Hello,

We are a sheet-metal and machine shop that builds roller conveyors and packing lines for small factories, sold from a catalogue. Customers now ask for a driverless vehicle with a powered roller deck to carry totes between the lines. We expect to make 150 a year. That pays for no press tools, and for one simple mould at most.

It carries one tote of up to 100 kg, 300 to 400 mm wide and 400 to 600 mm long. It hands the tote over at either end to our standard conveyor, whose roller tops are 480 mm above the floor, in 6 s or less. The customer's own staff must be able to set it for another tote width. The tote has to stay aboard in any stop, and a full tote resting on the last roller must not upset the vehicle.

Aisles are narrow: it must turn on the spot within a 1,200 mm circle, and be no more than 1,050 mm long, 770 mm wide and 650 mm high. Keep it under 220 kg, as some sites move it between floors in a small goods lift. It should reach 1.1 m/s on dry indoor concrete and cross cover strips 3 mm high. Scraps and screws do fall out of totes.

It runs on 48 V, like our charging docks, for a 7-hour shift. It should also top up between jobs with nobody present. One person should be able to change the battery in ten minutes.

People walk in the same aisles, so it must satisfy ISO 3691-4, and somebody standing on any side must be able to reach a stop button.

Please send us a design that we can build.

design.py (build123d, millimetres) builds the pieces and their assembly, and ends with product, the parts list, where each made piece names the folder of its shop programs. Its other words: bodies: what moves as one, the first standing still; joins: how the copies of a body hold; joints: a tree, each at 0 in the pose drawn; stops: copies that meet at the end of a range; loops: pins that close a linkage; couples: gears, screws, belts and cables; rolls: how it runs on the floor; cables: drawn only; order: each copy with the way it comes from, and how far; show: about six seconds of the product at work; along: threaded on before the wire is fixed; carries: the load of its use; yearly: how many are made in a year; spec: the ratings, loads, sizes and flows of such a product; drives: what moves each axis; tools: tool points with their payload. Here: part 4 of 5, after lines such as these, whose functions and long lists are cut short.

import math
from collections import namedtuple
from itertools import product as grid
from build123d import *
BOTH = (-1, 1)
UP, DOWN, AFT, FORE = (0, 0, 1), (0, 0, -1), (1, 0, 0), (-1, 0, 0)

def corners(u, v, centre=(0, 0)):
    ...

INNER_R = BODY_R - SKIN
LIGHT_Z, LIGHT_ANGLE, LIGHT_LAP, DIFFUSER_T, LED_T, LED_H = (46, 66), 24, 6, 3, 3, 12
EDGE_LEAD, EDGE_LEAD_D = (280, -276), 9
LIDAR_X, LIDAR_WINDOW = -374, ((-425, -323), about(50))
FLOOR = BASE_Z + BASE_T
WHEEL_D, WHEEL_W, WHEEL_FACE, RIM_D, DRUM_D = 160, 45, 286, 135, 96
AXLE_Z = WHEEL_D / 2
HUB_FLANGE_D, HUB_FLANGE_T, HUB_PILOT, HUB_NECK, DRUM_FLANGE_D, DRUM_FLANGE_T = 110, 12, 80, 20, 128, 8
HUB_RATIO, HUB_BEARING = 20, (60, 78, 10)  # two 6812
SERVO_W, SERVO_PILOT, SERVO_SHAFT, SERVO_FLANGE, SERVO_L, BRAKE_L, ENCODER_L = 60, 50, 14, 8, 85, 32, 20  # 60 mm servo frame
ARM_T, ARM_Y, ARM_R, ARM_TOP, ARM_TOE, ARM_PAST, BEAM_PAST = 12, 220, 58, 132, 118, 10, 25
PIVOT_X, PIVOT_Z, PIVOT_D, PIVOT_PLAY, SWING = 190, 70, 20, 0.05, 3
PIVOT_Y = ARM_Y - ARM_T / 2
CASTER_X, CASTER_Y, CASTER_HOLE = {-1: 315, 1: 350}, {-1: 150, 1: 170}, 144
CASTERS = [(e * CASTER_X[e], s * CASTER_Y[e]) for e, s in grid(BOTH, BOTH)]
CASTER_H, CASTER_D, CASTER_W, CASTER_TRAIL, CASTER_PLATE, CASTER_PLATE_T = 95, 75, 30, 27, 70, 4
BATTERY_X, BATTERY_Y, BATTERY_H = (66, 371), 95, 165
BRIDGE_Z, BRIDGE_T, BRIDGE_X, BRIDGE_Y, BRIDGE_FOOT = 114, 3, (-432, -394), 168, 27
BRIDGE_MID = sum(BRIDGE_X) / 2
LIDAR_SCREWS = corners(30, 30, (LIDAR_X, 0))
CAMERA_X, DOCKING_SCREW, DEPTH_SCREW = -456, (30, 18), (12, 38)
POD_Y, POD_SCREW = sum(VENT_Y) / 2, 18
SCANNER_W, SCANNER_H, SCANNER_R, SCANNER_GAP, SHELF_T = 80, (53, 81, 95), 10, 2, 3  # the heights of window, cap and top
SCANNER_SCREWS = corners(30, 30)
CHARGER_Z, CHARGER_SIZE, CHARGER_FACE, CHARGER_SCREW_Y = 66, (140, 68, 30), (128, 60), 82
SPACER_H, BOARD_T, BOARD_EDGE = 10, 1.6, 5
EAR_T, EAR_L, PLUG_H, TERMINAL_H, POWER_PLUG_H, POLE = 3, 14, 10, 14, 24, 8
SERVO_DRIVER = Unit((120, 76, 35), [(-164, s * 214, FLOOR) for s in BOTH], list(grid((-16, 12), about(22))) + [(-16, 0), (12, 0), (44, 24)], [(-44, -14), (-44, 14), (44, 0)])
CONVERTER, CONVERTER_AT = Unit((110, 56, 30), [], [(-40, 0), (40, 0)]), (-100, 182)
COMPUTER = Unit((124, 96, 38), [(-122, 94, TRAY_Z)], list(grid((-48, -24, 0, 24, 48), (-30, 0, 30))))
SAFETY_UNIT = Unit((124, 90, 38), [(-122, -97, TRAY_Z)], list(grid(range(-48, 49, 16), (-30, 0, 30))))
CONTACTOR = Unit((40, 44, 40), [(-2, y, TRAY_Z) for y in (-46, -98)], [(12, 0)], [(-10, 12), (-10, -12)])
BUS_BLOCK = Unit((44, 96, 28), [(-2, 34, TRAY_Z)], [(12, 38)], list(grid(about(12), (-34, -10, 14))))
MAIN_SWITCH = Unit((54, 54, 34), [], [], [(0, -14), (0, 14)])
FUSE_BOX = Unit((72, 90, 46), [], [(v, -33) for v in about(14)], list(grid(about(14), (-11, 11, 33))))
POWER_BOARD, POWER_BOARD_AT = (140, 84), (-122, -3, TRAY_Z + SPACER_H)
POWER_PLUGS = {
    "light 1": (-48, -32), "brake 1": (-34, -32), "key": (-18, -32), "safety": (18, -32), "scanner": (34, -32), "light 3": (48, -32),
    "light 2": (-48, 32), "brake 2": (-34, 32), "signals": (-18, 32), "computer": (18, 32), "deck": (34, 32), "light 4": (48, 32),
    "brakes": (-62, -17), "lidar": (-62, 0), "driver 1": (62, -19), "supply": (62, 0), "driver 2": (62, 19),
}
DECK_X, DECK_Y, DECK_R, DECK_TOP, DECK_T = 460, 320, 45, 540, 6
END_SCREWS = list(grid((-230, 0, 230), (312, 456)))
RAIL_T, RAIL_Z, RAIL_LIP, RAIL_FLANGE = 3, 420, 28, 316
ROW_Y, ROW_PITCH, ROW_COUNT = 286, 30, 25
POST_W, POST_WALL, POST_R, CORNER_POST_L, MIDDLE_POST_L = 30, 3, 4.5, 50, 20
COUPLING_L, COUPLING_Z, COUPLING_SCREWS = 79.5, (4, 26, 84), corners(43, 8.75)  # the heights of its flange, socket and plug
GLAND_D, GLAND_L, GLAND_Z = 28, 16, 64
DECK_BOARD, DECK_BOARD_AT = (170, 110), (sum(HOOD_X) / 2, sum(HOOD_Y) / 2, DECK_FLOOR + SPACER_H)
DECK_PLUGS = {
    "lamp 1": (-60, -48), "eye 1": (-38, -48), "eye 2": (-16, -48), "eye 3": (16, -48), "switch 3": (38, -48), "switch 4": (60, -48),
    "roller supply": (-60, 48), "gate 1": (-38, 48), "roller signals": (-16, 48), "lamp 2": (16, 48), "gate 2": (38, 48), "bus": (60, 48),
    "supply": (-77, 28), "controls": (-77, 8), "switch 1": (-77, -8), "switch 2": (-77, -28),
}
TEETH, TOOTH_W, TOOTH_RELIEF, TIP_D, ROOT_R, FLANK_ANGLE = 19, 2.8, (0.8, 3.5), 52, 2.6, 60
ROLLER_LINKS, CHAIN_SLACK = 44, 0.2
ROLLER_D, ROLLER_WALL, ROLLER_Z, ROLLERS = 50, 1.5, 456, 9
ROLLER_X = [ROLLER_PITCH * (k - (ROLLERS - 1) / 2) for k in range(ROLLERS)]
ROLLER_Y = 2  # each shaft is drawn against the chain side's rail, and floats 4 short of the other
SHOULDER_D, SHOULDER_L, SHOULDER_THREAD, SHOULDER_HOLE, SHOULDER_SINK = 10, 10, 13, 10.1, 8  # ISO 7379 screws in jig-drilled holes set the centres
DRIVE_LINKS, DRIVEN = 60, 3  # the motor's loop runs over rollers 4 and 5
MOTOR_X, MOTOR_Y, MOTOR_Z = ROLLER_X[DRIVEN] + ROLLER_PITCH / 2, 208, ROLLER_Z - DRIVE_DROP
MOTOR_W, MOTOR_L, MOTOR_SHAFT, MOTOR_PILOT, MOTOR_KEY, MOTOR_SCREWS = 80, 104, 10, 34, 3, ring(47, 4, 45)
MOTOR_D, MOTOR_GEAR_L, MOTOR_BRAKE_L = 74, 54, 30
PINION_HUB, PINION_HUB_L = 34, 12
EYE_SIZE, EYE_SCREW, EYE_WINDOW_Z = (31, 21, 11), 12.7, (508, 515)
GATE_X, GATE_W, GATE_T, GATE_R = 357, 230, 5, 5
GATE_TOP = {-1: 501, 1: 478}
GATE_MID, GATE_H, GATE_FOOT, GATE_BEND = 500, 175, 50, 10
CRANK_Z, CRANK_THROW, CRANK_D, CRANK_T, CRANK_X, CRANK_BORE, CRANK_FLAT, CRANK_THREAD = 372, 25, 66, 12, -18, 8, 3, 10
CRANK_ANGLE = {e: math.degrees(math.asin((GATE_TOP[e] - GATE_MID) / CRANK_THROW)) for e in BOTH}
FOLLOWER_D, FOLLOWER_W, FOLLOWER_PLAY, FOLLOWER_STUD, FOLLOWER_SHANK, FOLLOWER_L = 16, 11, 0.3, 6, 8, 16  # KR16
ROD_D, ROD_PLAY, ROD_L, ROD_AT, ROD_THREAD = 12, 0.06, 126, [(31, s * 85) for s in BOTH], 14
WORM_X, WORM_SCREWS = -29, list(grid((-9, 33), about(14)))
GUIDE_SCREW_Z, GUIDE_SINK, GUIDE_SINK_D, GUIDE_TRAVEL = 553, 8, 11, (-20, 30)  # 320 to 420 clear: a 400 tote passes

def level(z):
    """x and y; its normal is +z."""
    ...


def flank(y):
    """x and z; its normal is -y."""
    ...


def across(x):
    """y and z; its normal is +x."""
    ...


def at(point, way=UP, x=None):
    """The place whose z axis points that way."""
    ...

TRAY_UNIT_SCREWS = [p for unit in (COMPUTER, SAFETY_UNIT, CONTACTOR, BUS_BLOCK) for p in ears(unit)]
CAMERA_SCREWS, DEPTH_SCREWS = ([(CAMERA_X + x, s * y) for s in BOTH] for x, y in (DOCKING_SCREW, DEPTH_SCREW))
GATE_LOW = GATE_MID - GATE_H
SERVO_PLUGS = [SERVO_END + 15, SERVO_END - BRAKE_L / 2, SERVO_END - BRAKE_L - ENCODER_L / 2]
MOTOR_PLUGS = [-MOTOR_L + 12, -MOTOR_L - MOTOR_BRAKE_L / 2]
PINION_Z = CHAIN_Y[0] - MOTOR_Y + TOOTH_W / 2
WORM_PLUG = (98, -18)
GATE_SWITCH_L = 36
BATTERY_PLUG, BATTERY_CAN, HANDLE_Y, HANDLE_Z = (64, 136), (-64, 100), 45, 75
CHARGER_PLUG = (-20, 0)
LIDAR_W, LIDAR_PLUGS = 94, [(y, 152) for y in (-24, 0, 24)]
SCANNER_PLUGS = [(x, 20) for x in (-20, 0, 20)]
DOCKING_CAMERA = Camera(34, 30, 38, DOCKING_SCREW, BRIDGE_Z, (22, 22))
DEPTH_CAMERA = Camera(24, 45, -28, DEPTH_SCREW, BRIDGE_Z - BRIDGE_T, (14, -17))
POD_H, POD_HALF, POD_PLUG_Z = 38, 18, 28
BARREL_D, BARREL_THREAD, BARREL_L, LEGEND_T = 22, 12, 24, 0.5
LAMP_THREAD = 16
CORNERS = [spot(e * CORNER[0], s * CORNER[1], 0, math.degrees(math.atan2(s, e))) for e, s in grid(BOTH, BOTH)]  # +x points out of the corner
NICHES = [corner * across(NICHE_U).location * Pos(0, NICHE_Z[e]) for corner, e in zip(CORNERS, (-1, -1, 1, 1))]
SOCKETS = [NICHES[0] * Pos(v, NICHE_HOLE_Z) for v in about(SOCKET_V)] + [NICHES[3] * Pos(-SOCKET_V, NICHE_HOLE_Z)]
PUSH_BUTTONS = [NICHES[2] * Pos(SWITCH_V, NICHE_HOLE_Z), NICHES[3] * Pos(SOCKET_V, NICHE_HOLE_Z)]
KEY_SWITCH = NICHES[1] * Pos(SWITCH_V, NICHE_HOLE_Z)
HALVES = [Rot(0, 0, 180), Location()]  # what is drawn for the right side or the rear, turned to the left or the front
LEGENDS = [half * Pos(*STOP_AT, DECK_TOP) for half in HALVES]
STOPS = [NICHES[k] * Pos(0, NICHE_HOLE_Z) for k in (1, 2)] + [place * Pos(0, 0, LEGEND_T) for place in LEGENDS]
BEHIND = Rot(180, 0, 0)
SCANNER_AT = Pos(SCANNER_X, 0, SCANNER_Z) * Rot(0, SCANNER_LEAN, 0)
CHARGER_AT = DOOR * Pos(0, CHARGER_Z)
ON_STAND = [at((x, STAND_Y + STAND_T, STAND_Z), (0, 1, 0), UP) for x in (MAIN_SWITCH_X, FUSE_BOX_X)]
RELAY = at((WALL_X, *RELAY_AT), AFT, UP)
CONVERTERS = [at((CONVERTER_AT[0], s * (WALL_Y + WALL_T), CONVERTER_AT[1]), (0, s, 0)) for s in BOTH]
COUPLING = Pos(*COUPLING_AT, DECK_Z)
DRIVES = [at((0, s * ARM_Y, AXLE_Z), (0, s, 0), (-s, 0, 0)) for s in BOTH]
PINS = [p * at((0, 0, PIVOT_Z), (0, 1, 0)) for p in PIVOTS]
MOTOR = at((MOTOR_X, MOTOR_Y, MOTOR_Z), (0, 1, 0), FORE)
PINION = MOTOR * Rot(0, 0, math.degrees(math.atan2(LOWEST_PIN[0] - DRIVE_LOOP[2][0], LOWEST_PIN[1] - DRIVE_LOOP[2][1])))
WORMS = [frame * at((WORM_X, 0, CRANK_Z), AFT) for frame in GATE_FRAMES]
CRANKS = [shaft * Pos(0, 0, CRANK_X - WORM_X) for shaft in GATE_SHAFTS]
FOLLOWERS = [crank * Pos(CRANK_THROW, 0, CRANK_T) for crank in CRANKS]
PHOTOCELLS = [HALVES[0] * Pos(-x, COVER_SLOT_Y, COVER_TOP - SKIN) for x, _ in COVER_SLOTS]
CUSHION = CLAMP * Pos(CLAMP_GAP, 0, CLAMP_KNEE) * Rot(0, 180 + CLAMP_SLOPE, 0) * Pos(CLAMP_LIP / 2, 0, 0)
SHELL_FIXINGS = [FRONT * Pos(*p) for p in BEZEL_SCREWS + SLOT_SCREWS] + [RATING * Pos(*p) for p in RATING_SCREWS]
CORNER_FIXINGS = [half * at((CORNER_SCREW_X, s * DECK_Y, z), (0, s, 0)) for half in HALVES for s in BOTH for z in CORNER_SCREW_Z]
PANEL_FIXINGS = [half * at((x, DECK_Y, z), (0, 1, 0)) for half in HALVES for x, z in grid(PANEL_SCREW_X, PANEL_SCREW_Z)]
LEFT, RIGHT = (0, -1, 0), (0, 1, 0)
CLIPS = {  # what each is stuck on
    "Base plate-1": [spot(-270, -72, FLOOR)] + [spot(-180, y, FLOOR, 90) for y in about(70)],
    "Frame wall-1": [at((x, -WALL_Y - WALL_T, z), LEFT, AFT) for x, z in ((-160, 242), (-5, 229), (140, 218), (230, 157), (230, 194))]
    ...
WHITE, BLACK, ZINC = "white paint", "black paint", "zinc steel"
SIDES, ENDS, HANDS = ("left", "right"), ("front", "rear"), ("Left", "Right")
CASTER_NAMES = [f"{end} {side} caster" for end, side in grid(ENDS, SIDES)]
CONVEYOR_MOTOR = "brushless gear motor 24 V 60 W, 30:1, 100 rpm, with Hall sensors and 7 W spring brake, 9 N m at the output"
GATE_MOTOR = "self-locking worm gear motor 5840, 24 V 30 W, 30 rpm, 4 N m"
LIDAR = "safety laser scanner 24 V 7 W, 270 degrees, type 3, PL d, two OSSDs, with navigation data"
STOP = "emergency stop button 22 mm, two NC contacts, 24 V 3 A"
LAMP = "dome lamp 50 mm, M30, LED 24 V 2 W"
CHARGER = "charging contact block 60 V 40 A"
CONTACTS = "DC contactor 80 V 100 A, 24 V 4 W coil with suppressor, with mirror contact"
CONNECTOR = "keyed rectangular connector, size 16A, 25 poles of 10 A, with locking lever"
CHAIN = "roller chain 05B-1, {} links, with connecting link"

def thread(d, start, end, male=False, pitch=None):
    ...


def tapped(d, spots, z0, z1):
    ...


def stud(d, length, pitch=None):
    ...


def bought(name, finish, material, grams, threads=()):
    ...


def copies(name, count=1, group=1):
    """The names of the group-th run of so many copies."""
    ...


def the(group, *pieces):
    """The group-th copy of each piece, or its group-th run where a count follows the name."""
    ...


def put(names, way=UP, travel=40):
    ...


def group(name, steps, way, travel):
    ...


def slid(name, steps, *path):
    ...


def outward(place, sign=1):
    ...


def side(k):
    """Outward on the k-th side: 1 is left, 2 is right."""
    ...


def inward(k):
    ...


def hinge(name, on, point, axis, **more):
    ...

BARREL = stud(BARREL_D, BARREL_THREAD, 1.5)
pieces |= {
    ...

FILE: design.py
    "Servo driver": bought("servo driver 48 V, 12 A rated, 36 A peak, with separate 24 V logic supply, precharge, quick-stop input, safe torque off and encoder output", "dark grey paint", "aluminium", 450),
    "Converter": bought("DC-DC converter 48 V to 24 V, 10 A, isolated, fused", "aluminium", "aluminium", 380),
    "Computer": bought("navigation computer 24 V 20 W, with gyro, CAN and Ethernet", "dark grey paint", "aluminium", 750),
    "Safety controller": bought("two-channel safety controller 24 V 4 W, PL d, with speed and ramp monitor (SS1) and tested two-pole 2 A outputs", "#e0b818 plastic", "PC", 350),
    "Contactor": bought(CONTACTS, "black plastic", "PA6", 190),
    "Charge relay": bought(CONTACTS, "black plastic", "PA6", 190),
    "Fuse holder": bought("fuse box 58 V with lid and minus bar: MIDI 50 A and 40 A, blades 10 A and 5 A", "black plastic", "PA6", 260),
    "Bus block": bought("two-pole distribution block 58 V 100 A, covered, with fuses 25 A, 25 A and 7.5 A", "grey plastic", "PA6", 180),
    "Board spacer": bought("hexagon spacer M3 x 10, male-female", "brass", "brass", 2, stud(3, 5) + tapped(3, [(0, 0)], SPACER_H, SPACER_H - 7)),
    "Lidar base": bought(LIDAR, "black plastic", "aluminium", 420, tapped(4, [(x - LIDAR_X, y) for x, y in LIDAR_SCREWS], BRIDGE_Z, BRIDGE_Z + 9)),
    "Lidar window": bought(LIDAR, "#5c0d12 plastic", "PC", 140),
    "Lidar cap": bought(LIDAR, "black plastic", "PC", 60),
    "Rear scanner": bought("safety laser scanner 24 V 7 W, 80 mm, 270 degrees, type 3, PL d, two OSSDs, with navigation data", "black plastic", "aluminium", 670, tapped(4, SCANNER_SCREWS, 0, 9)),
    "Docking camera": bought("docking camera, USB 5 V 1 W", "black plastic", "aluminium", 80, tapped(4, [(x - CAMERA_X, y) for x, y in CAMERA_SCREWS], 0, 8)),
    "Depth camera": bought("depth camera, USB 5 V 3 W", "black plastic", "aluminium", 90, tapped(4, [(x - CAMERA_X, y) for x, y in DEPTH_SCREWS], 0, -8)),
    "Radio": bought("WLAN client with aerial, PoE 3 W", "black plastic", "ABS", 90, tapped(4, [(0, s * POD_SCREW) for s in BOTH], 0, 8)),
    "Speaker": bought("boxed loudspeaker 8 ohm 5 W", "black plastic", "ABS", 110, tapped(4, [(0, s * POD_SCREW) for s in BOTH], 0, 8)),
    "Charge block": bought(CHARGER, "black plastic", "PA6", 360, tapped(5, [(s * CHARGER_SCREW_Y, 0) for s in BOTH], 0, -9)),
    "Plus pad": bought(CHARGER, "copper", "copper", 170),
    "Minus pad": bought(CHARGER, "copper", "copper", 170),
    "Light strip": bought("self-adhesive LED strip 24 V 2 W", "white plastic", "PVC", 6),
    "Panel socket": bought("keyed panel socket 22 mm, 60 V 10 A", "#3a3a36 plastic", "zinc", 30, BARREL),
    "Service socket": bought("RJ45 panel socket 22 mm, with dust cap", "#2a2a28 plastic", "zinc", 34, BARREL),
    "Push button": bought("push button 22 mm, two NO contacts, 24 V 3 A", "stainless steel", "stainless steel 304", 25, BARREL),
    "Key switch": bought("key switch 22 mm, 48 V 3 A", "chrome", "zinc", 40, BARREL),
    "Stop button": bought(STOP, "chrome", "zinc", 30, BARREL),
    "Stop mushroom": bought(STOP, "#b3121b plastic", "PC", 8),
    "Stop legend": bought("emergency stop legend ring 56 mm", "#e8cf1a plastic", "PC", 2),
    "Panel nut": bought("panel nut M22 x 1.5", ZINC, "steel", 6, [thread(BARREL_D, (0, 0, 0), (0, 0, 4), pitch=1.5)]),
    "Lamp base": bought(LAMP, "black plastic", "PC", 40, stud(30, LAMP_THREAD, 1.5)),
    "Lamp dome": bought(LAMP, "#c4c7ca plastic", "PC", 20),
    "Lamp nut": bought("panel nut M30 x 1.5", "black plastic", "PA6", 4, [thread(30, (0, 0, 0), (0, 0, 5), pitch=1.5)]),
    "Cable clip": bought("self-adhesive cable clip 20 x 13", "black plastic", "PA6", 1),
    "Deck socket": bought(CONNECTOR, "grey paint", "aluminium", 90),
    "Deck plug": bought(CONNECTOR, "grey paint", "aluminium", 150),
    "Gate motor": bought(GATE_MOTOR, ZINC, "zinc", 340, tapped(4, WORM_SCREWS, 0, -8)),
    "Gate motor shaft": bought(GATE_MOTOR, "steel", "steel", 20),
    "Cam follower": bought("cam follower KR16, 16 x 11, M6 stud", "steel", "steel", 18, [thread(FOLLOWER_STUD, (0, 0, -FOLLOWER_SHANK), (0, 0, -FOLLOWER_L), True)]),
    "Gate switch": bought("inductive switch M8 x 1, 3 mm, 24 V PNP, normally closed", "nickel", "brass", 15, stud(8, GATE_SWITCH_L, 1)),
    "Linear bush": bought("long flanged plain bush, PTFE-lined, LMH12L size", "aluminium", "aluminium", 55),
    "Conveyor motor": bought(CONVEYOR_MOTOR, "dark grey paint", "aluminium", 1900, tapped(5, MOTOR_SCREWS, 0, -12)),
    "Conveyor motor shaft": bought(CONVEYOR_MOTOR, "steel", "steel", 30),
    "Conveyor brake": bought(CONVEYOR_MOTOR, "black paint", "steel", 450),
    "Roller bolt": bought("shoulder screw ISO 7379, 10 x 10, M8", "blackened steel", "steel", 21, [thread(8, (0, 0, -SHOULDER_L), (0, 0, -SHOULDER_L - SHOULDER_THREAD), True)]),
    "Motor sprocket": bought("sprocket 05B-1, 19 teeth, bore 10 with keyway", "blackened steel", "steel", 110, [thread(5, (PINION_HUB / 2, 0, PINION_Z - TOOTH_W - PINION_HUB_L + 5), (MOTOR_SHAFT / 2, 0, PINION_Z - TOOTH_W - PINION_HUB_L + 5))]),
    "Conveyor driver": bought("brushless driver 24 V, 5 A rated, 10 A peak, with brake output", "dark grey paint", "aluminium", 260),
    "Roller chain": bought(CHAIN.format(ROLLER_LINKS), "blackened steel", "steel", 65),
    "Drive chain": bought(CHAIN.format(DRIVE_LINKS), "blackened steel", "steel", 90),
    "Photocell": bought("photocell with background suppression, 24 V PNP, set to 300 mm", "black plastic", "PBT", 20, tapped(3, [(s * EYE_SCREW, 0) for s in BOTH], 0, -8)),
}

bodies = {"chassis": ["Base plate-1"], "caster beam": ["Caster beam-1", *the(3, "Pivot boss", ("Pivot bush", 2)), *the(1, ("Caster pad", 2), ("Caster plate", 2), ("Caster screw", 8))]}
joints = [hinge("caster beam", "chassis", (-CASTER_X[-1], 0, PIVOT_Z), AFT, range=[-SWING, SWING], holds_by="load")]
stops = [{"joint": "caster beam", "at": angle, "between": ["Caster beam-1", f"Buffer-{k}"]} for angle, k in ((SWING, 5), (-SWING, 6))]
couples, drives, loops = [], [], []
for k, (name, s) in enumerate(zip(SIDES, BOTH), 1):
    rocker, wheel, rotor, guide = (f"{name} {what}" for what in ("rocker", "wheel", "rotor", "guide"))
    bodies[rocker] = the(k, "Rocker arm", "Pivot boss", ("Pivot bush", 2), "Reducer carrier", "Inner hub bearing", "Outer hub bearing", ("Reducer screw", 6), "Servo stator", "Servo brake", "Servo encoder", ("Servo screw", 4))
    bodies[rocker] += the(k + 2, "Caster pad", "Caster plate", ("Caster screw", 4))
    bodies[wheel] = the(k, "Reducer drum", "Wheel rim", "Tyre", ("Rim screw", 12))
    bodies[rotor] = the(k, "Servo rotor", "Reducer sun")
    bodies[guide] = the(k, "Guide strip", ("Guide bracket", 4), ("Guide screw", 8))
    joints += [
        hinge(rocker, "chassis", (PIVOT_X, s * PIVOT_Y, PIVOT_Z), side(2), range=[-SWING, SWING], holds_by="load"),
        hinge(wheel, rocker, (0, s * (WHEEL_FACE - WHEEL_W / 2), AXLE_Z), side(1)),
        hinge(rotor, rocker, (0, s * (ARM_Y - HUB_NECK), AXLE_Z), side(1)),
        {"name": guide, "type": "slide", "on": "chassis", "moves": guide, "at": [0, s * ROW_Y, DECK_TOP], "axis": list(side(k)), "range": list(GUIDE_TRAVEL), "holds_by": [f"Clamp screw-{8 * k - 7}", f"Guide bracket-{4 * k - 3}"]},
    ]
    stops += [{"joint": rocker, "at": angle, "between": [f"Rocker arm-{k}", f"Buffer-{n}"]} for angle, n in ((-SWING, 2 * k - 1), (SWING, 2 * k))]
    stops += [{"joint": guide, "at": end, "between": [f"Guide bracket-{4 * k - 3}", f"Clamp screw-{8 * k - 7}"]} for end in GUIDE_TRAVEL]
    couples += [{"follows": rotor, "drive": wheel, "ratio": -HUB_RATIO, "between": the(k, "Reducer sun", "Reducer drum"), "unit": True}]
    drives += [{"joint": wheel, "by": the(k, "Servo stator", "Servo rotor"), "rated": 23, "peak": 68, "speed": 900, "brake": True}]
for k, (name, carrier, (x, y)) in enumerate(zip(CASTER_NAMES, ("caster beam", "caster beam", "left rocker", "right rocker"), CASTERS), 1):
    bodies[name], bodies[name + " wheel"] = the(k, "Caster fork"), the(k, "Caster wheel")
    joints += [hinge(name, carrier, (x, y, CASTER_H - 11), UP), hinge(name + " wheel", name, (x + CASTER_TRAIL, y, CASTER_D / 2), side(1))]
bodies["conveyor"] = ["Conveyor motor shaft-1", "Motor sprocket-1", "Sprocket screw-1"]
joints += [hinge("conveyor", "chassis", (MOTOR_X, MOTOR_Y, MOTOR_Z), side(2))]
drives += [{"joint": "conveyor", "by": ["Conveyor motor-1", "Conveyor motor shaft-1"], "rated": 4.6, "peak": 7, "speed": 600, "brake": True}]
for k, x in enumerate(ROLLER_X, 1):
    bodies[f"roller {k}"] = the(k, "Roller tube", "Roller cap", "Sprocket head", ("Bearing outer ring", 2))
    joints += [hinge(f"roller {k}", "chassis", (x, 0, ROLLER_Z), side(2))]
couples += [{"follows": f"roller {k}", "drive": "conveyor", "between": [f"Sprocket head-{k}", "Motor sprocket-1"], "belt": "Drive chain-1", "ratio": 1} for k in (DRIVEN + 1, DRIVEN + 2)]
CHAIN_RUNS = [(k, k + 1, k) for k in range(DRIVEN, 0, -1)] + [(k, k - 1, k - 2) for k in range(DRIVEN + 3, ROLLERS + 1)]  # roller, its driver, the chain
couples += [{"follows": f"roller {k}", "drive": f"roller {by}", "between": [f"Sprocket head-{k}", f"Sprocket head-{by}"], "belt": f"Roller chain-{n}", "ratio": 1} for k, by, n in CHAIN_RUNS]
for k, (name, e) in enumerate(zip(ENDS, BOTH), 1):
    crank, gate, lift = f"{name} crank", f"{name} gate", GATE_TOP[e] - GATE_MID
    bodies[crank] = the(k, "Gate motor shaft", "Crank", "Crank screw", "Cam follower", "Follower nut")
    bodies[gate] = the(k, "Gate plate", ("Linear bush", 2), ("Bush screw", 4))
    joints += [
        hinge(crank, "chassis", (e * (GATE_X + CRANK_X), 0, CRANK_Z), (e, 0, 0), range=[-90 - CRANK_ANGLE[e], 90 - CRANK_ANGLE[e]]),
        {"name": gate, "type": "slide", "on": "chassis", "moves": gate, "at": [e * (GATE_X + ROD_AT[0][0]), 0, GATE_LOW], "axis": list(UP), "range": [-CRANK_THROW - lift, CRANK_THROW - lift]},
    ]
    loops += [{"between": [gate, crank], "type": "slot", "at": [e * GATE_X, FOLLOWERS[k - 1].position.Y, CRANK_Z + lift], "axis": list(AFT), "along": list(side(2))}]
    drives += [{"joint": crank, "by": the(k, "Gate motor", "Gate motor shaft"), "rated": 4, "peak": 6, "speed": 180}]


def joined(how, first, *others):
    return [[name, first, how] for names in others for name in ([names] if isinstance(names, str) else names)]


QUARTER_WALLS = ("Button wall-2", "Socket wall-2")
# MIG fillets on the frames and rockers, TIG stitches on the covers
joins = joined("weld", "Base plate-1", copies("Frame wall", 2), "Front wall-1", "Rear wall-1", copies("Door frame", 2), copies("Battery runner", 2))
joins += joined("press", "Base plate-1", copies("Seat dowel", 6)) + joined("glue", "Battery clamp-1", "Battery cushion-1")
joins += joined("weld", "Door frame-1", copies("Top lug", 2, 3)) + joined("weld", "Door frame-2", copies("Top lug", 2, 4))
joins += joined("weld", "Caster beam-1", "Pivot boss-3", copies("Caster pad", 2))
joins += joined("weld", "Nose shell-1", copies("Shell foot", 4), copies("Top lug", 4), copies("Niche floor", 2), "Socket wall-1", "Button wall-1")
joins += joined("weld", "Tail door-1", "Scanner shelf-1")
for k, wall in enumerate(QUARTER_WALLS, 1):
    joins += joined("weld", f"Tail corner-{k}", copies("Shell foot", 2, k + 2), f"Niche floor-{k + 2}", wall) + joined("glue", f"Tail corner-{k}", f"Diffuser-{k + 2}")
for k, hand in enumerate(HANDS, 1):
    joins += joined("weld", f"Prow-{k}", f"{hand} nose top-1") + joined("glue", f"Prow-{k}", f"Joint strip-{k}")
    joins += joined("weld", f"{hand} tail shell-1", the(k, "Tail top", "Arch ring")) + joined("weld", f"Tail top-{k}", f"Hump wall-{k}")
joins += joined("weld", "Deck plate-1", copies("Corner post", 4), copies("Middle post", 2), copies("End plate", 2))
joins += joined("glue", "Nose shell-1", copies("Diffuser", 2))
joins += joined("glue", "Base plate-1", copies("Safety edge", 2))
joins += [[*the(k, "Light strip", "Diffuser"), "glue"] for k in range(1, 5)]
clips = [(f"Cable clip-{k}", host, place) for k, (host, place) in enumerate(((host, place) for host in CLIPS for place in CLIPS[host]), 1)]
joins += [[name, host, "glue"] for name, host, _ in clips]
joins += joined("press", "Electrical tray-1", copies("Unit nut", len(TRAY_UNIT_SCREWS)), copies("Spacer nut", 6))
joins += joined("press", "Nose shell-1", copies("Shell nut", len(SHELL_FIXINGS))) + joined("press", "Drive guard-1", copies("Drive lid nut", 2))
joins += joined("press", "Sensor cover-1", copies("Cover nut", 4)) + joined("press", "Chain cover-1", copies("Cover nut", 4, 2))
for k in (1, 2):
    joins += joined("weld", f"Frame wall-{k}", f"Deck bearer-{k}", "Front wall-1", "Rear wall-1", copies("Top lug", 2, k + 4)) + joined("press", f"Deck bearer-{k}", f"Dowel-{k}")
    joins += joined("weld", f"Rocker arm-{k}", f"Pivot boss-{k}", f"Caster pad-{k + 2}") + joined("overmould", f"Wheel rim-{k}", f"Tyre-{k}")
    joins += joined("weld", f"Roller rail-{k}", the(k, ("Corner post", 2), "Middle post", ("Corner lug", 2)), copies("End plate", 2))
    joins += joined("weld", f"Roller rail-{k}", f"Nut bar-{k}") + joined("weld", f"Rod tie-{k}", f"Corner post-{k}", f"Corner post-{k + 2}")


def frame_part(place):
    """What lies behind a panel screw of the deck."""
    x, y, z = place.position
    if z > RAIL_Z:
        return f"Roller rail-{1 + (y > 0)}"
    return f"Corner post-{1 + (x > 0) + 2 * (y > 0)}" if abs(x) > POST_W else f"Middle post-{1 + (y > 0)}"


# Rivet nuts are upset in their holes
rivet_nuts = [(f"{name}-{k}", place) for name, places in (("Corner nut", CORNER_FIXINGS), ("Frame nut", PANEL_FIXINGS)) for k, place in enumerate(places, 1)]
joins += [[name, frame_part(place), "crimp"] for name, place in rivet_nuts]
for k in (1, 2):
    joins += joined("crimp", f"End plate-{k}", copies("End nut", len(END_SCREWS), k)) + joined("crimp", f"Side bracket-{k}", f"Side nut-{k}")
for k in (1, 2, 3):
    joins += joined("press", f"Pivot boss-{k}", copies("Pivot bush", 2, k))
for k in range(1, ROLLERS + 1):
    joins += joined("press", f"Roller tube-{k}", the(k, "Roller cap", "Sprocket head")) + joined("press", f"Roller shaft-{k}", copies("Bearing inner ring", 2, k))
    joins += joined("press", f"Roller cap-{k}", f"Bearing outer ring-{2 * k - 1}") + joined("press", f"Sprocket head-{k}", f"Bearing outer ring-{2 * k}")


def pivot_steps(k):
    """Bushes, pin and seats of the k-th pivot."""
    ways = [outward(PINS[k - 1], s) for s in BOTH]
    far, near = copies("Pivot seat", 2, k)
    steps = [put(bush, way, 60) for bush, way in zip(copies("Pivot bush", 2, k), ways)]
    steps += group(f"pin {k}", [{"put": [near]}, put(f"Pivot pin-{k}", ways[1], 100)], ways[1], 100)
    return steps + [put(far, ways[0], 40), put(copies("Pin screw", 2, k))]


def rocker_steps(k):
    wheel = [{"put": the(k, "Wheel rim")}, {"put": the(k, "Tyre"), "in_place": "poured"}]
    return [
        {"put": the(k, "Rocker arm")}, put(the(k, "Pivot boss"), RIGHT, 60), put(the(k + 2, "Caster pad"), DOWN), *pivot_steps(k),
        put(the(k, "Reducer carrier", "Inner hub bearing", "Outer hub bearing", "Reducer sun", "Reducer drum"), side(k), 60), put(copies("Reducer screw", 6, k), inward(k)),
        put(the(k, "Servo stator", "Servo rotor", "Servo brake", "Servo encoder"), inward(k), 60), put(copies("Servo screw", 4, k), inward(k), 140),
        *group(f"wheel {k}", wheel, side(k), 60), put(copies("Rim screw", 12, k), side(k), 60),
    ]


def clip_steps(host, *path):
    """Each comes along the path, and is pressed square onto its face."""
    return [{"put": [name], "path": [[20 * v for v in outward(place)], *path]} for name, on, place in clips if on == host]


def niche_steps(k, wall):
    """The niche of the k-th corner, welded in."""
    return [put(f"Niche floor-{k}", DOWN, 130), put(wall, outward(NICHES[k - 1], -1), 30)]


def light_steps(k):
    return [put(f"{name}-{k}", outward(NICHES[k - 1], -1), 30) for name in ("Diffuser", "Light strip")]


def panel_steps(names, nut, place):
    return [put(names, outward(place), 50), put(f"Panel nut-{nut}", outward(place, -1), 30)]


def roller_steps(k):
    ends = [[{"put": the(k, name)}, put(the(2 * k - 2 + n, "Bearing inner ring", "Bearing outer ring"), inward(n), 50)] for n, name in ((1, "Roller cap"), (2, "Sprocket head"))]
    return [{"put": the(k, "Roller shaft")}, *group(f"idle end {k}", ends[0], side(1), 40), put(the(k, "Roller tube"), side(2), 520), *group(f"driven end {k}", ends[1], side(2), 60)]


def gate_steps(k):
    out = (BOTH[k - 1], 0, 0)
    back = (-out[0], 0, 0)
    crank = [{"put": the(k, "Crank")}, put(the(k, "Cam follower"), out), put(the(k, "Follower nut"), back)]
    drive = [
        {"put": the(k, "Gate bracket")}, put(the(k, "Gate motor", "Gate motor shaft"), back), put(copies("Gate motor screw", 4, k), out), *group(f"crank {k}", crank, out, 40),
        put(the(k, "Crank screw"), [-v for v in CRANKS[k - 1].x_axis.direction]), put(copies("Gate switch", 2, k), back, 50),
        put(copies("Switch nut", 4, k)[::2], back), put(copies("Switch nut", 4, k)[1::2], out),
    ]
    plate = [{"put": the(k, "Gate plate")}, put(copies("Linear bush", 2, k)), put(copies("Bush screw", 4, k))]
    return [
        *slid(f"gate {k}", plate, [0, 0, 10], [50 * back[0], 0, 0], [0, 0, 260]), put(copies("Gate rod", 2, k), UP, 260), put(copies("Rod screw", 2, k), DOWN),
        *slid(f"gate drive {k}", drive, [15 * back[0], 0, 0], [0, 0, 260]), put(copies("Gate bracket screw", 2, k), UP, 260),
    ]


beam_steps = [{"put": ["Caster beam-1"]}, put("Pivot boss-3", FORE, 60), put(copies("Caster pad", 2), DOWN), *pivot_steps(3)]
tray_steps = [
    {"put": ["Electrical tray-1"]}, put(copies("Unit nut", len(TRAY_UNIT_SCREWS)) + copies("Spacer nut", 6), DOWN),
    put(["Computer-1", "Safety controller-1", *copies("Contactor", 2), "Bus block-1"]), put(copies("Unit screw", len(TRAY_UNIT_SCREWS))),
    put(copies("Board spacer", 6)), put("Power board-1"), put(copies("Board screw", 6)),
]
bridge_steps = [
    {"put": ["Sensor bridge-1"]}, put("Depth camera-1", DOWN), put(copies("Depth camera screw", 2)),
    put(the(1, "Lidar base", "Lidar window", "Lidar cap")), put(the(1, "Docking camera", "Radio", "Speaker")), put(copies("Sensor screw", 10), DOWN),
]
nose_steps = [
    {"put": ["Nose shell-1"]}, *niche_steps(1, "Socket wall-1"), *niche_steps(2, "Button wall-1"), put(copies("Shell foot", 4), UP, 160), put(copies("Top lug", 4)),
    put(copies("Shell nut", 8), AFT), put(copies("Shell nut", 4, 3), inward(1)), *light_steps(1), *light_steps(2),
    *panel_steps("Service socket-1", 1, NICHES[0]), *panel_steps("Panel socket-1", 2, NICHES[0]),
    *panel_steps("Key switch-1", 6, NICHES[1]), *panel_steps(the(1, "Stop button", "Stop mushroom"), 7, NICHES[1]),
    put("Window pane-1", FORE), put("Window bezel-1", FORE), put(copies("Bezel screw", 4), FORE), put("Slot plate-1", FORE), put(copies("Slot plate screw", 4), FORE),
    put("Rating plate-1", side(1)), put(copies("Rating plate screw", 4), side(1)),
]
quarter_steps = [[{"put": the(k, "Tail corner")}, *niche_steps(k + 2, wall), put(copies("Shell foot", 2, k + 2), UP, 140), *light_steps(k + 2)] for k, wall in enumerate(QUARTER_WALLS, 1)]
quarter_steps[0] += [*panel_steps("Push button-1", 4, NICHES[2]), *panel_steps(the(2, "Stop button", "Stop mushroom"), 8, NICHES[2])]
quarter_steps[1] += [*panel_steps("Panel socket-2", 3, NICHES[3]), *panel_steps("Push button-2", 5, NICHES[3])]
door_steps = [
    {"put": ["Tail door-1"]}, put("Scanner shelf-1", FORE), put("Rear scanner-1", UP, 100), put(copies("Scanner screw", 4), outward(SCANNER_AT, -1)),
    {"put": the(1, "Charge block", "Plus pad", "Minus pad"), "path": [[-15, 0, 0], [0, 0, -90]]}, put(copies("Charge block screw", 2), AFT),
]
lid_steps = [[{"put": [f"{hand} nose top-1"]}, put(f"Prow-{k}"), put(f"Joint strip-{k}", inward(k))] for k, hand in enumerate(HANDS, 1)]
tail_steps = [[{"put": [f"{hand} tail shell-1"]}, put(f"Tail top-{k}"), put(f"Hump wall-{k}"), put(f"Arch ring-{k}", side(k))] for k, hand in enumerate(HANDS, 1)]
rail_steps = [[{"put": the(k, "Roller rail")}, put(the(k, ("Corner lug", 2)), side(k), 80), {"put": the(k, "Nut bar"), "path": [[0, 0, -40], [0, 80 * s, 0]]}] for k, s in enumerate(BOTH, 1)]
cover_steps = [
    [{"put": ["Sensor cover-1"]}, put(copies("Cover nut", 4), inward(1), 10), put(copies("Photocell", 3), DOWN, 100), put(copies("Photocell screw", 6))],
    [{"put": ["Chain cover-1"]}, put(copies("Cover nut", 4, 2), inward(2), 10)],
]
guard_steps = [{"put": ["Drive guard-1"]}, put(copies("Drive lid nut", 2), LEFT)]
motor_steps = [
    {"put": ["Motor bracket-1"]}, put(the(1, "Conveyor motor", "Conveyor motor shaft", "Conveyor brake"), side(1)), put(copies("Conveyor motor screw", 4), side(2)),
    put("Motor sprocket-1", side(2)), put("Sprocket screw-1", PINION.x_axis.direction),
]
deck_clip_steps = [{"put": [name], "path": [[0, 0, 20], [-place.position.X / 2, -place.position.Y / 2, 0], [0, 0, 240]]} for name, host, place in clips if host == "Deck plate-1"]
deck_steps = [
    {"put": ["Deck plate-1"]}, put(copies("Corner post", 4) + copies("Middle post", 2) + copies("End plate", 2)),
    put(copies("Rod tie", 2), UP, 100), *[step for k in (1, 2) for step in group(f"rail {k}", rail_steps[k - 1], UP, 140)],
    *[put(copies("End nut", len(END_SCREWS), k), way) for k, way in ((1, FORE), (2, AFT))],
    *[put([name for name, place in rivet_nuts if s * place.position.Y > 0], side(k)) for k, s in enumerate(BOTH, 1)],
    *deck_clip_steps, *clip_steps("Roller rail-1", [0, 60, 0], [0, 0, 160]), *gate_steps(1), *gate_steps(2),
    *group("conveyor drive", motor_steps, UP, 260), put(copies("Motor bracket screw", 2)), *group("guard", guard_steps, UP, 260), put(copies("Drive guard screw", 2), UP, 260),
    put("Conveyor driver-1", UP, 260), put(copies("Driver screw", 2)), put("Driver roof-1", UP, 260), put(copies("Roof screw", 2)), put(copies("Board spacer", 6, 2)), put("Deck board-1", UP, 260), put(copies("Board screw", 6, 2)),
    put(copies("Stop legend", 2)), *[step for k in (1, 2) for step in panel_steps(the(k + 2, "Stop button", "Stop mushroom"), 8 + k, LEGENDS[k - 1])],
    *[put(the(k, "Lamp base", "Lamp dome")) for k in (1, 2)], *[{"put": the(k, "Lamp nut"), "path": [[0, 0, -30], [0, 70 * s, 0]]} for k, s in enumerate(BOTH, 1)],
]
order = [
    {"put": ["Base plate-1"]}, put(copies("Frame wall", 2) + copies("Battery runner", 2)), put(["Front wall-1", "Rear wall-1", *copies("Door frame", 2)], UP, 260),
    put(copies("Deck bearer", 2) + copies("Top lug", 4, 2)), put(copies("Top lug", 4, 3), UP, 120), put(copies("Dowel", 2) + copies("Seat dowel", 6)), put(copies("Buffer", 6)),
    *[step for host in ("Base plate-1", *copies("Frame wall", 2), "Front wall-1", "Door frame-1") for step in clip_steps(host)],
    *[step for k, s in enumerate(BOTH, 1) for step in slid(f"rocker {k}", rocker_steps(k), [0, 0, 9], [0, 260 * s, 0])], *group("beam", beam_steps, UP, 160), put(copies("Seat bolt", 12), DOWN),
    put("Ballast block-1"), put(copies("Ballast bolt", 2), DOWN),
    *[put(the(k, "Caster plate", "Caster fork", "Caster wheel"), DOWN, 110) for k in range(1, 5)], put(copies("Caster screw", 16), DOWN, 100),
    put(copies("Wheel guard", 2) + copies("Side bracket", 2), UP, 170), put(copies("Guard screw", 4) + copies("Side bracket screw", 4)),
    *[put(the(k, "Side nut"), side(k)) for k in (1, 2)],
    put("Switch stand-1", UP, 220), put(copies("Stand screw", 2)), put(the(1, "Main switch", "Main switch knob"), RIGHT, 80), put("Fuse holder-1", RIGHT, 80), put(copies("Switch screw", 4), RIGHT),
    {"put": ["Charge relay-1"], "path": [[30, 0, 0], [0, 0, 160]]}, put(copies("Relay screw", 2), AFT),
    *group("clamp", [{"put": ["Battery clamp-1"]}, put("Battery cushion-1", outward(CUSHION))], UP, 280), put(copies("Battery screw", 2)),
    put("Battery-1", AFT, 420), put(copies("Battery screw", 2, 2)), *group("tray", tray_steps, UP, 130), put(copies("Tray screw", 4)), put("Deck socket-1"), put(copies("Socket screw", 4)),
    *group("bridge", bridge_steps, FORE, 160), put(copies("Bridge screw", 2)), *group("nose", nose_steps, FORE, 420),
    *[step for k in (1, 2) for step in group(f"corner {k}", quarter_steps[k - 1], UP, 260)], put(copies("Foot screw", 8), UP, 200),
    # Drivers and converters go in from the sides, below the deck's height, as they do in service
    *[{"put": the(k, "Servo driver"), "path": [[0, 0, 20], [0, 5 * s, 0], [0, 0, 130], [0, 160 * s, 0]]} for k, s in enumerate(BOTH, 1)], put(copies("Bay screw", 4)),
    *[step for k in (1, 2) for step in ({"put": the(k, "Converter"), "path": [[0, 30 * BOTH[k - 1], 0], [0, 0, 30], [0, 160 * BOTH[k - 1], 0]]}, put(copies("Converter screw", 2, k), side(k)))],
    *[step for k in (1, 2) for step in group(f"lid {k}", lid_steps[k - 1], side(k), 340)], put(copies("Nose screw", 4)),
    *[step for k in (1, 2) for step in (*group(f"tail {k}", tail_steps[k - 1], side(k), 340), put(the(k, "Side screw"), side(k)))], put(copies("Tail screw", 4)),
    *group("door", door_steps, AFT, 120), put(copies("Door screw", 4), AFT), put(copies("Safety edge", 2), DOWN, 30),
    # The chassis is closed before the deck goes on, with four bolts and one plug
    *group("deck", deck_steps, UP, 40), put(copies("Deck bolt", 4), UP, 260), put("Deck plug-1", UP, 260),
    *[step for k in range(1, ROLLERS + 1) for step in slid(f"roller {k}", roller_steps(k), [0, -ROLLER_Y, 0], [0, 0, 130])],
    *[put(copies("Roller bolt", 2 * ROLLERS)[k - 1::2], side(k), 80) for k in (1, 2)],
    # The motor's loop is closed and tensioned from the open side, before its lid goes on
    {"put": ["Drive chain-1"], "in_place": "opened"}, {"put": copies("Roller chain", ROLLERS - 2), "in_place": "opened"},
    {"put": ["Drive lid-1"], "path": [[0, 10, 0], [-80, 0, 0], [0, 100, 0]]}, put(copies("Drive lid screw", 2), RIGHT),
    *[step for k in (1, 2) for step in (*group(f"cover {k}", cover_steps[k - 1], UP, 120), put(copies("Cover screw", 4, k), side(k), 80))],
    # Hatch lid and hood go in under the rollers from the open left side, and their screws between the rollers, as they do in service
    {"put": ["Hatch lid-1"], "path": [[0, 0, 16], [0, -120, 0], [-75, 0, 0], [0, -400, 0]]}, {"put": ["Board hood-1"], "path": [[0, 0, 44], [0, -360, 0]]}, put(copies("Hood screw", 8), UP, 300),
]
for k, way in ((1, FORE), (2, AFT)):
    corner_screws = copies("Corner screw", 4, k)
    order += [put(the(k, "End cover"), way, 80), put(the(k, ("End screw", 6), ("Lug screw", 2)), way), put(corner_screws[:2], inward(k)), put(corner_screws[2:], side(k))]
for k in (1, 2):
    guide = [{"put": the(k, "Guide strip")}, put(copies("Guide bracket", 4, k), side(k)), put(copies("Guide screw", 8, k), inward(k))]
    order += [put(the(k, "Side panel"), side(k)), put(copies("Panel screw", 6, k), side(k)), *group(f"guide {k}", guide, UP, 40), put(copies("Clamp screw", 8, k))]


def plug(unit, number, copy=0):
    """The mouth of a boxed unit's plug."""
    return Pos(*unit.spots[copy]) * Pos(*unit.plugs[number], unit.size[2] + PLUG_H)


def terminal(unit, number, copy=0):
    return Pos(*unit.spots[copy]) * Pos(*unit.terminals[number], unit.size[2] + TERMINAL_H)


def mouth(plane, centre, shift=Location(), height=PLUG_H):
    return shift * plane.location * Pos(*centre, height)


def rear(place, length):
    """The terminals behind a button, lamp or switch."""
    return place * BEHIND * Pos(0, 0, length)


def cable(d, finish, start, bends, end, body="chassis"):
    """A cable from plug to plug, its corners rounded to four diameters. Its last bend moves with the given body."""
    line = [start.position, *map(Vector, bends), end.position]
    points = [(line[0], (line[1] - line[0]).normalized())]
    for k, (a, b, c) in enumerate(zip(line, line[1:], line[2:])):
        u, v = (b - a).normalized(), (c - b).normalized()
        half = math.radians(u.get_angle(v)) / 2
        room = min((b - points[-1][0]).length, (c - b).length / (1 if k == len(bends) - 1 else 1.9))
        back = min(4 * d * math.tan(half), room)
        arc = [(b - u * back, u), (b + (v - u).normalized() * back * math.tan(half / 2), (u + v).normalized()), (b + v * back, v)]
        points += arc[(arc[0][0] - points[-1][0]).length < 2:]
    points = points[: len(points) - ((line[-1] - points[-1][0]).length < 2)] + [(line[-1], points[-1][1])]
    through = [[body if k >= len(points) - 4 else "chassis", [round(v, 1) for v in p], [round(v, 3) for v in way]] for k, (p, way) in enumerate(points)]
    return {"d": d, "finish": finish, "through": through}


SOCKET_H = 7  # JST XH and VH, on the boards
POWER = {name: Pos(*POWER_BOARD_AT) * Pos(x, y, BOARD_T + SOCKET_H) for name, (x, y) in POWER_PLUGS.items()}
DECK = {name: Pos(*DECK_BOARD_AT) * Pos(x, y, BOARD_T + SOCKET_H) for name, (x, y) in DECK_PLUGS.items()}
PACK_PLUS, PACK_MINUS = (mouth(across(BATTERY_X[1]), (BATTERY_PLUG[0], BATTERY_PLUG[1] - s * POLE), height=POWER_PLUG_H) for s in BOTH)
DOCK_PLUS, DOCK_MINUS = (CHARGER_AT * at((CHARGER_SIZE[0] / 2 + POWER_PLUG_H, -s * POLE, CHARGER_PLUG[0]), AFT) for s in BOTH)
ISOLATOR_OUT, ISOLATOR_IN = (mouth(level(0).reverse(), p, ON_STAND[0], TERMINAL_H) for p in MAIN_SWITCH.terminals)
FUSES = [mouth(level(0).reverse(), p, ON_STAND[1], TERMINAL_H) for p in FUSE_BOX.terminals] + [mouth(level(0).reverse(), p, ON_STAND[1]) for p in FUSE_BOX.plugs]
RELAY_IN, RELAY_OUT = (mouth(level(CONTACTOR.size[2]), p, RELAY, TERMINAL_H) for p in CONTACTOR.terminals)

REAR_SCANNER = [mouth(flank(-SCANNER_W / 2), p, SCANNER_AT) for p in SCANNER_PLUGS]
CONVEYOR = [mouth(across(1 - MOTOR_D / 2).reverse(), (0, -z), MOTOR) for z in MOTOR_PLUGS]
CONTROLS_IN, CONTROLS_OUT, MOTORS_IN, MOTORS_OUT = (mouth(level(CONVERTER.size[2]), p, place) for place in CONVERTERS for p in CONVERTER.plugs)
DECK_LINES = ("motors", "controls", "bus", "left stop", "right stop")
BELOW = {name: COUPLING * at((14 * (k - 2), 0, 0), DOWN) for k, name in enumerate(DECK_LINES)}
ABOVE = {name: COUPLING * at((COUPLING_L / 2 + GLAND_L, y, GLAND_Z + z), AFT) for name, (y, z) in zip(DECK_LINES, [(0, 0), *corners(5, 5)])}
SCANNER = [mouth(across(LIDAR_X + LIDAR_W / 2), p) for p in LIDAR_PLUGS]
CAMERAS = [mouth(flank(-c.half), c.plug, Pos(CAMERA_X, 0, c.z)) for c in (DOCKING_CAMERA, DEPTH_CAMERA)]
PODS = [mouth(across(BRIDGE_MID + POD_HALF), (s * POD_Y, BRIDGE_Z + POD_PLUG_Z)) for s in BOTH]
SERVOS = [[mouth(flank(SERVO_W / 2).reverse(), (0, -z), place, h) for z, h in zip(SERVO_PLUGS, (TERMINAL_H, PLUG_H, PLUG_H))] for place in DRIVES]
STRIPS = [corner * at((INNER_R - DIFFUSER_T - LED_T, 0, sum(LIGHT_Z) / 2), FORE) for corner in CORNERS]
EDGES = [half * Pos(*EDGE_LEAD, FLOOR + 2) for half in HALVES]
EYES = [place * at((-EYE_SIZE[0] / 2, 8, -EYE_SIZE[2] / 2), FORE) for place in PHOTOCELLS]
GATE_MOTORS = [mouth(across(WORM_PLUG[0]), (0, WORM_PLUG[1]), place) for place in WORMS]
RED, DARK, GREY, ORANGE, GREEN, YELLOW = "#b3201b plastic", "black rubber", "#55585c plastic", "#d9731a plastic", "#2f7d45 plastic", "#d8b81c plastic"

# Electrics
# 48 V from the battery's BMS, 50 A and 75 A for 10 s, through the main switch to the fuse box, which has four ways:
#   50 A: two contactors in series, bus block. The bus feeds both servo drivers' power stages (25 A fuse each, set to 10 A rated and 30 A peak)
#     and the deck motors' converter (7.5 A fuse): 24 A rated, 64 A at the most.
#   40 A: charge relay, plus pad (30 A). The safety controller closes the relay only at rest in the dock; elsewhere the pads are dead.
#   10 A: hand socket. 5 A: the controls' converter.
# 24 V controls, 4.1 A of 10, from ahead of the contactors: power board, whose key relay feeds computer (2 A fuse), both scanners (1 A each),
#   safety controller (3 A: itself, three coils and both wheel brakes), light strips (1 A), the servo drivers' logic with the encoders (1 A), and
#   the deck board with its three photocells, four gate switches and both lamps (1 A). All these stay on through every stop.
#   Cameras, radio and speaker are fed by the computer, each on its own cable.
# 24 V deck motors, 6 A of 10, from behind the contactors: deck board. It feeds the conveyor's driver (3.4 A with the brake, Hall sensors back to
#   it) and drives both gate motors (bridges, 2 A each). A gate switch trips 2 mm before its end of the stroke, and the board runs the crank on
#   to dead centre.
# Each servo has three cables: power and encoder to its driver, brake through the power board to a tested two-pole output of the safety
#   controller, one for each brake. Drivers, battery, deck board and safety controller are on CAN.
# The safety controller reads both scanners' OSSDs and both wheel speeds, and picks the protective field for the speed and the way of travel:
#   1.4 m ahead at 1.26 m/s (a stop takes 1 m), 1.2 m behind at 0.3 m/s, and the whole swept circle for a turn on the spot. The rear scanner also
#   finds the dock. Four stop buttons (two channels each) and two edges (two wires, with end resistor) go to it too. The edges back the scanners
#   up at the docking speed of 0.05 m/s, from which a stop takes 4 mm.
# Every trip is a stop of category 1 (SS1): the drivers brake with the motors at 1 m/s2, which sends 230 J at up to 8 A into the battery (it is
#   charged to 95%). At standstill the holding brakes close, and the torque goes off. Only if the speed leaves the ramp, or after 1.5 s, do the
#   brakes close on turning wheels; the controller counts such stops, and tests each brake against its motor once a day.
# After a stop button or an edge, or a field entered during a transfer, both contactors open at standstill too: conveyor and gates lose their
#   supply, and the conveyor's spring brake holds the load.
# For towing, the safety controller lifts the brakes while both contacts of the release button are closed: from standstill, with the torque off,
#   and below 0.3 m/s. A stuck or shorted contact bars the next start. With a flat battery the hand socket feeds the controls.
# Between the clips, cables that run together are tied into looms.
cables = [
    # 48 V: 10 mm2 from the battery to the bus, 6 mm2 for the dock, 4 mm2 to the drivers
    cable(6.5, RED, PACK_PLUS, [(424, 64, 144), (424, 160, 144), (424, 160, 220), (138, 160, 220), (138, 160, 172)], ISOLATOR_IN),  # battery plus to the main switch
    cable(6.5, RED, ISOLATOR_OUT, [(162, 187, 171), (207, 187, 187)], FUSES[5]),  # on to the fuse box
    cable(6.5, RED, FUSES[4], [(225, 164, 186), (225, 164, 136), (-12, 164, 136), (-12, 96, 136), (-12, 96, 260), (-12, -34, 260)], terminal(CONTACTOR, 0)),  # 50 A fuse to the first contactor
    cable(6.5, RED, terminal(CONTACTOR, 1), [(-12, -58, 276), (-12, -110, 276)], terminal(CONTACTOR, 1, 1)),  # on to the second
    cable(6.5, RED, terminal(CONTACTOR, 0, 1), [(-12, -86, 260), (-56, -86, 260), (-56, 0, 260), (-14, 0, 260)], terminal(BUS_BLOCK, 0)),  # on to the bus
    cable(6.5, DARK, PACK_MINUS, [(424, 64, 128), (424, 160, 128), (225, 160, 158)], FUSES[1]),  # battery minus to the minus bar
    cable(6.5, DARK, FUSES[2], [(203, 160, 158), (52, 160, 158), (52, 160, 248), (52, 0, 248), (10, 0, 248)], terminal(BUS_BLOCK, 3)),  # on to the bus
    cable(4.5, RED, terminal(BUS_BLOCK, 1), [(-14, 24, 248), (-44, 24, 248), (-44, -164, 248), (-184, -164, 248), (-184, -164, 132), (-208, -228, 132)], terminal(SERVO_DRIVER, 0)),  # left driver, plus
    cable(4.5, DARK, terminal(BUS_BLOCK, 4), [(10, 24, 240), (44, 24, 240), (44, 24, 160), (44, -144, 160), (-208, -144, 160), (-208, -144, 92), (-208, -200, 92)], terminal(SERVO_DRIVER, 1)),  # left driver, minus
    cable(4.5, RED, terminal(BUS_BLOCK, 2), [(-14, 48, 252), (-44, 48, 252), (-44, 164, 252), (-184, 164, 252), (-184, 164, 132), (-208, 228, 132)], terminal(SERVO_DRIVER, 1, 1)),  # right driver, plus
    cable(4.5, DARK, terminal(BUS_BLOCK, 5), [(10, 48, 240), (44, 48, 240), (44, 48, 160), (44, 144, 160), (-208, 144, 160), (-208, 144, 92), (-208, 200, 92)], terminal(SERVO_DRIVER, 0, 1)),  # right driver, minus
    cable(6, ORANGE, plug(BUS_BLOCK, 0), [(10, 72, 244), (-52, 72, 244), (-52, 186, 244), (-140, 216, 244), (-140, 216, 182)], MOTORS_IN),  # deck motors' converter, 2 x 1 mm2
    cable(6, ORANGE, FUSES[7], [(269, 196, 186), (240, 196, 221), (100, 196, 221), (100, -186, 232), (-140, -216, 224), (-140, -216, 182)], CONTROLS_IN),  # controls' converter, 2 x 1 mm2
    cable(5, RED, FUSES[3], [(247, 152, 186), (247, 152, 220), (316, 152, 220), (316, 114, 220), (316, 114, 166)], RELAY_IN),  # 40 A fuse to the charge relay
    cable(5, RED, RELAY_OUT, [(437, 138, 166), (437, 138, 74)], DOCK_PLUS),  # on to the plus pad
    cable(5, DARK, FUSES[0], [(247, 172, 158), (437, 172, 158), (437, 172, 58)], DOCK_MINUS),  # minus pad
    cable(7, ORANGE, FUSES[6], [(269, 170, 158), (269, 170, 204), (269, 124, 204), (388, 124, 204), (388, 124, 120), (388, 170, 120)], rear(SOCKETS[2], BARREL_L)),  # hand charging socket, 2 x 1.5 mm2
    # Servos: power (4 x 1.5 mm2), brake and encoder, each with a loop for the rocker
    cable(8, ORANGE, terminal(SERVO_DRIVER, 2), [(-120, -214, 128), (-120, -116, 128), (0, -130, 158)], SERVOS[0][0], "left rocker"),
    cable(4, DARK, POWER["brake 1"], [(-156, -35, 218), (-228, -46, 218), (-228, -46, 124), (0, -99, 146)], SERVOS[0][1], "left rocker"),
    cable(4, GREEN, plug(SERVO_DRIVER, 3), [(-152, -192, 112), (-152, -73, 112), (0, -73, 146)], SERVOS[0][2], "left rocker"),
    cable(8, ORANGE, terminal(SERVO_DRIVER, 2, 1), [(-120, 214, 128), (-120, 116, 128), (0, 130, 158)], SERVOS[1][0], "right rocker"),
    cable(4, DARK, POWER["brake 2"], [(-156, 29, 218), (-228, 46, 218), (-228, 46, 124), (0, 99, 146)], SERVOS[1][1], "right rocker"),
    cable(4, GREEN, plug(SERVO_DRIVER, 2, 1), [(-152, 192, 112), (-152, 73, 112), (0, 73, 146)], SERVOS[1][2], "right rocker"),
    # 24 V of the controls, two cores each
    cable(6, GREY, CONTROLS_OUT, [(-60, -216, 182), (-60, -216, 252), (-60, -3, 252)], POWER["supply"]),
    cable(4, GREY, POWER["computer"], [(-104, 29, 252), (-98, 64, 252)], plug(COMPUTER, 9)),
    cable(4, GREY, POWER["safety"], [(-104, -35, 244), (-132, -35, 244), (-132, -127, 244), (-106, -127, 244)], plug(SAFETY_UNIT, 12)),
    cable(4, GREY, POWER["lidar"], [(-184, -3, 212), (-248, -3, 212), (-248, 0, 152)], SCANNER[1]),
    cable(4, GREY, POWER["scanner"], [(-88, -35, 258), (-88, -164, 258), (-20, -164, 258), (-20, -164, 188), (441, -164, 188), (441, -124, 188), (441, -124, 44), (395, -78, 44), (395, -78, 197)], REAR_SCANNER[0]),  # with a loop for the door, as the other two of this scanner
    cable(3, GREY, POWER["key"], [(-140, -35, 212), (-140, -8, 212), (-244, -8, 212), (-244, -8, 137), (-244, 168, 137), (-408, 168, 137)], rear(KEY_SWITCH, BARREL_L)),
    cable(4, GREY, POWER["driver 1"], [(-60, -22, 236), (-60, -160, 236), (-180, -160, 236), (-180, -160, 96), (-120, -160, 96), (-120, -190, 96)], plug(SERVO_DRIVER, 6)),  # logic and encoder supply
    cable(4, GREY, POWER["driver 2"], [(-60, 16, 236), (-60, 160, 236), (-179, 160, 236), (-179, 160, 144), (-120, 238, 144)], plug(SERVO_DRIVER, 6, 1)),
    cable(4, GREY, POWER["deck"], [(-88, 29, 256), (51, 29, 256), (51, 176, 256)], BELOW["controls"]),
    cable(4, GREY, POWER["light 1"], [(-170, -35, 212), (-220, -35, 212), (-220, -35, 132), (-252, -35, 132), (-252, -176, 132), (-401, -176, 132), (-401, -176, 56), (-401, -231, 56)], STRIPS[0]),
    cable(4, GREY, POWER["light 2"], [(-170, 29, 212), (-232, 29, 212), (-232, 29, 128), (-300, 29, 128), (-300, 231, 128), (-300, 231, 56), (-401, 231, 56)], STRIPS[1]),
    cable(4, GREY, POWER["light 3"], [(-74, -35, 258), (-74, -120, 258), (24, -120, 256), (24, -170, 256), (24, -170, 152), (300, -160, 152), (300, -262, 152), (300, -262, 56), (370, -262, 56), (401, -231, 56)], STRIPS[2]),
    cable(4, GREY, POWER["light 4"], [(-74, 29, 220), (-28, 29, 220), (-28, 164, 220), (-24, 164, 152), (300, 194, 152), (300, 262, 152), (300, 262, 56), (370, 262, 56), (401, 231, 56)], STRIPS[3]),
    # From the computer
    cable(3, GREY, plug(COMPUTER, 3), [(-146, 64, 244), (-146, 29, 244), (-140, 29, 224)], POWER["signals"]),  # light outputs
    cable(5, GREEN, plug(COMPUTER, 0), [(-170, 64, 256), (-252, 64, 256), (-252, 24, 256), (-252, 24, 152)], SCANNER[2]),  # front scanner data
    cable(5, GREEN, plug(COMPUTER, 13), [(-74, 94, 272), (76, 94, 272), (76, -170, 236), (76, -170, 194), (441, -156, 194), (441, -118, 194), (441, -118, 50), (415, -78, 50), (415, -78, 196)], REAR_SCANNER[1]),  # rear scanner data
    cable(4, DARK, plug(COMPUTER, 1), [(-170, 94, 248), (-212, 94, 248), (-212, 64, 248), (-248, 64, 248), (-248, 64, 144), (-328, 64, 144), (-328, 64, 108), (-328, -56, 108), (-328, -56, 136), (-434, -56, 136)], CAMERAS[0]),  # docking camera
    cable(4, DARK, plug(COMPUTER, 4), [(-146, 94, 252), (-146, 56, 252), (-248, 56, 252), (-248, 56, 32), (-248, -72, 32), (-442, -72, 32), (-442, -72, 94)], CAMERAS[1]),  # depth camera
    cable(5, GREEN, plug(COMPUTER, 5), [(-146, 124, 252), (-212, 124, 252), (-212, 124, 108), (-268, 124, 108), (-268, -126, 142)], PODS[0]),  # radio
    cable(3, DARK, plug(COMPUTER, 2), [(-170, 124, 252), (-170, 92, 252), (-244, 92, 252), (-244, 92, 142), (-244, 126, 142)], PODS[1]),  # speaker
    cable(5, GREEN, plug(COMPUTER, 7), [(-122, 94, 256), (-122, 52, 256), (-252, 52, 256), (-252, 52, 137), (-252, -175, 137), (-393, -175, 137)], rear(SOCKETS[0], BARREL_L)),  # service socket
    cable(4, GREEN, plug(COMPUTER, 6), [(-122, 64, 248), (-122, -67, 276)], plug(SAFETY_UNIT, 11)),  # CAN to the safety controller
    cable(4, GREEN, plug(COMPUTER, 8), [(-122, 124, 244), (-122, 166, 244), (-180, 166, 244), (-180, 166, 112), (-180, 236, 112)], plug(SERVO_DRIVER, 1, 1)),  # CAN to the right driver
    cable(4, GREEN, plug(SERVO_DRIVER, 0, 1), [(-180, 192, 88), (-180, 132, 88), (-180, 132, 32), (-180, -132, 32), (-180, -132, 88), (-180, -192, 88)], plug(SERVO_DRIVER, 1)),  # on to the left driver
    cable(4, GREEN, plug(COMPUTER, 14), [(-74, 124, 260), (24, 124, 260), (24, 160, 244), (24, 160, 144), (212, 160, 144), (212, 160, 172), (416, 160, 172), (416, 160, 100), (416, -64, 100)], mouth(across(BATTERY_X[1]), BATTERY_CAN)),  # CAN to the battery
    cable(4, DARK, plug(COMPUTER, 12), [(-74, 64, 244), (65, 64, 244), (65, 176, 244)], BELOW["bus"]),  # CAN to the deck
    # From the safety controller
    cable(4, YELLOW, plug(SAFETY_UNIT, 2), [(-170, -67, 244), (-248, -67, 244), (-248, -67, 152), (-248, -24, 152)], SCANNER[0]),  # front scanner's OSSDs and field choice
    cable(4, YELLOW, plug(SAFETY_UNIT, 18), [(-74, -127, 258), (18, -127, 256), (18, -164, 256), (18, -164, 200), (441, -164, 200), (441, -112, 200), (441, -112, 56), (435, -78, 56), (435, -78, 195)], REAR_SCANNER[2]),  # rear scanner's OSSDs and field choice
    cable(4, YELLOW, plug(SAFETY_UNIT, 5), [(-154, -67, 284), (-188, 160, 284), (-188, 160, 137), (-371, 201, 137)], rear(STOPS[0], BARREL_L)),  # front stop button
    cable(4, YELLOW, plug(SAFETY_UNIT, 15), [(-90, -127, 248), (-116, -127, 248), (-116, -127, 284), (188, -127, 284), (188, -127, 184), (188, -172, 184), (371, -172, 184), (371, -172, 120), (371, -201, 120)], rear(STOPS[1], BARREL_L)),  # rear stop button
    cable(4, DARK, plug(SAFETY_UNIT, 17), [(-90, -67, 248), (-52, -67, 248), (-52, -67, 220), (-52, -20, 220), (79, -20, 220), (79, 176, 252)], BELOW["left stop"]),  # deck's left stop button
    cable(4, DARK, plug(SAFETY_UNIT, 14), [(-106, -67, 282), (93, -50, 268), (93, 176, 252)], BELOW["right stop"]),  # deck's right stop button
    cable(4, YELLOW, plug(SAFETY_UNIT, 4), [(-154, -97, 248), (-245, -76, 248), (-245, -76, 120), (-280, 276, 120)], EDGES[0]),  # front edge, 2 x 0.25 mm2
    cable(4, YELLOW, plug(SAFETY_UNIT, 9), [(-122, -127, 244), (-122, -160, 244), (144, -160, 220), (280, -160, 220), (280, -276, 220)], EDGES[1]),  # rear edge
    cable(3, GREY, plug(SAFETY_UNIT, 10), [(-122, -97, 244), (-122, -120, 244), (32, -120, 244), (32, -170, 244), (32, -170, 157), (404, -163, 157), (404, -163, 120)], rear(PUSH_BUTTONS[0], BARREL_L)),  # reset
    cable(4, YELLOW, plug(SAFETY_UNIT, 13), [(-106, -97, 282), (112, -97, 282), (112, 170, 238), (112, 170, 210), (306, 186, 212), (306, 240, 212), (306, 240, 120), (352, 230, 120)], rear(PUSH_BUTTONS[1], BARREL_L)),  # brake release, two channels
    cable(4, GREY, plug(SAFETY_UNIT, 0), [(-170, -127, 260), (-196, -127, 260), (-196, -160, 260), (-196, -160, 137), (-196, -225, 137), (-347, -225, 137)], rear(SOCKETS[1], BARREL_L)),  # pendant socket
    cable(3, YELLOW, plug(SAFETY_UNIT, 20), [(-74, -67, 244), (10, -46, 244)], plug(CONTACTOR, 0)),  # first coil and mirror contact
    cable(3, YELLOW, plug(SAFETY_UNIT, 19), [(-74, -97, 244), (10, -98, 244)], plug(CONTACTOR, 0, 1)),  # second coil and mirror contact
    cable(3, YELLOW, plug(SAFETY_UNIT, 16), [(-90, -97, 252), (-90, -140, 252), (-90, -140, 232), (-90, -160, 232), (248, -160, 208), (304, 104, 208), (304, 104, 188), (304, 126, 188)], mouth(level(CONTACTOR.size[2]), CONTACTOR.plugs[0], RELAY)),  # charge relay's coil
    cable(4, YELLOW, plug(SAFETY_UNIT, 8), [(-138, -67, 248), (-138, -20, 248), (-184, -20, 248)], POWER["brakes"]),  # both brake outputs, two poles each
    cable(3, YELLOW, plug(SAFETY_UNIT, 3), [(-154, -127, 272), (-189, -127, 272), (-189, -160, 272), (-189, -160, 100), (-180, -214, 100)], plug(SERVO_DRIVER, 4)),  # left quick stop and torque-off
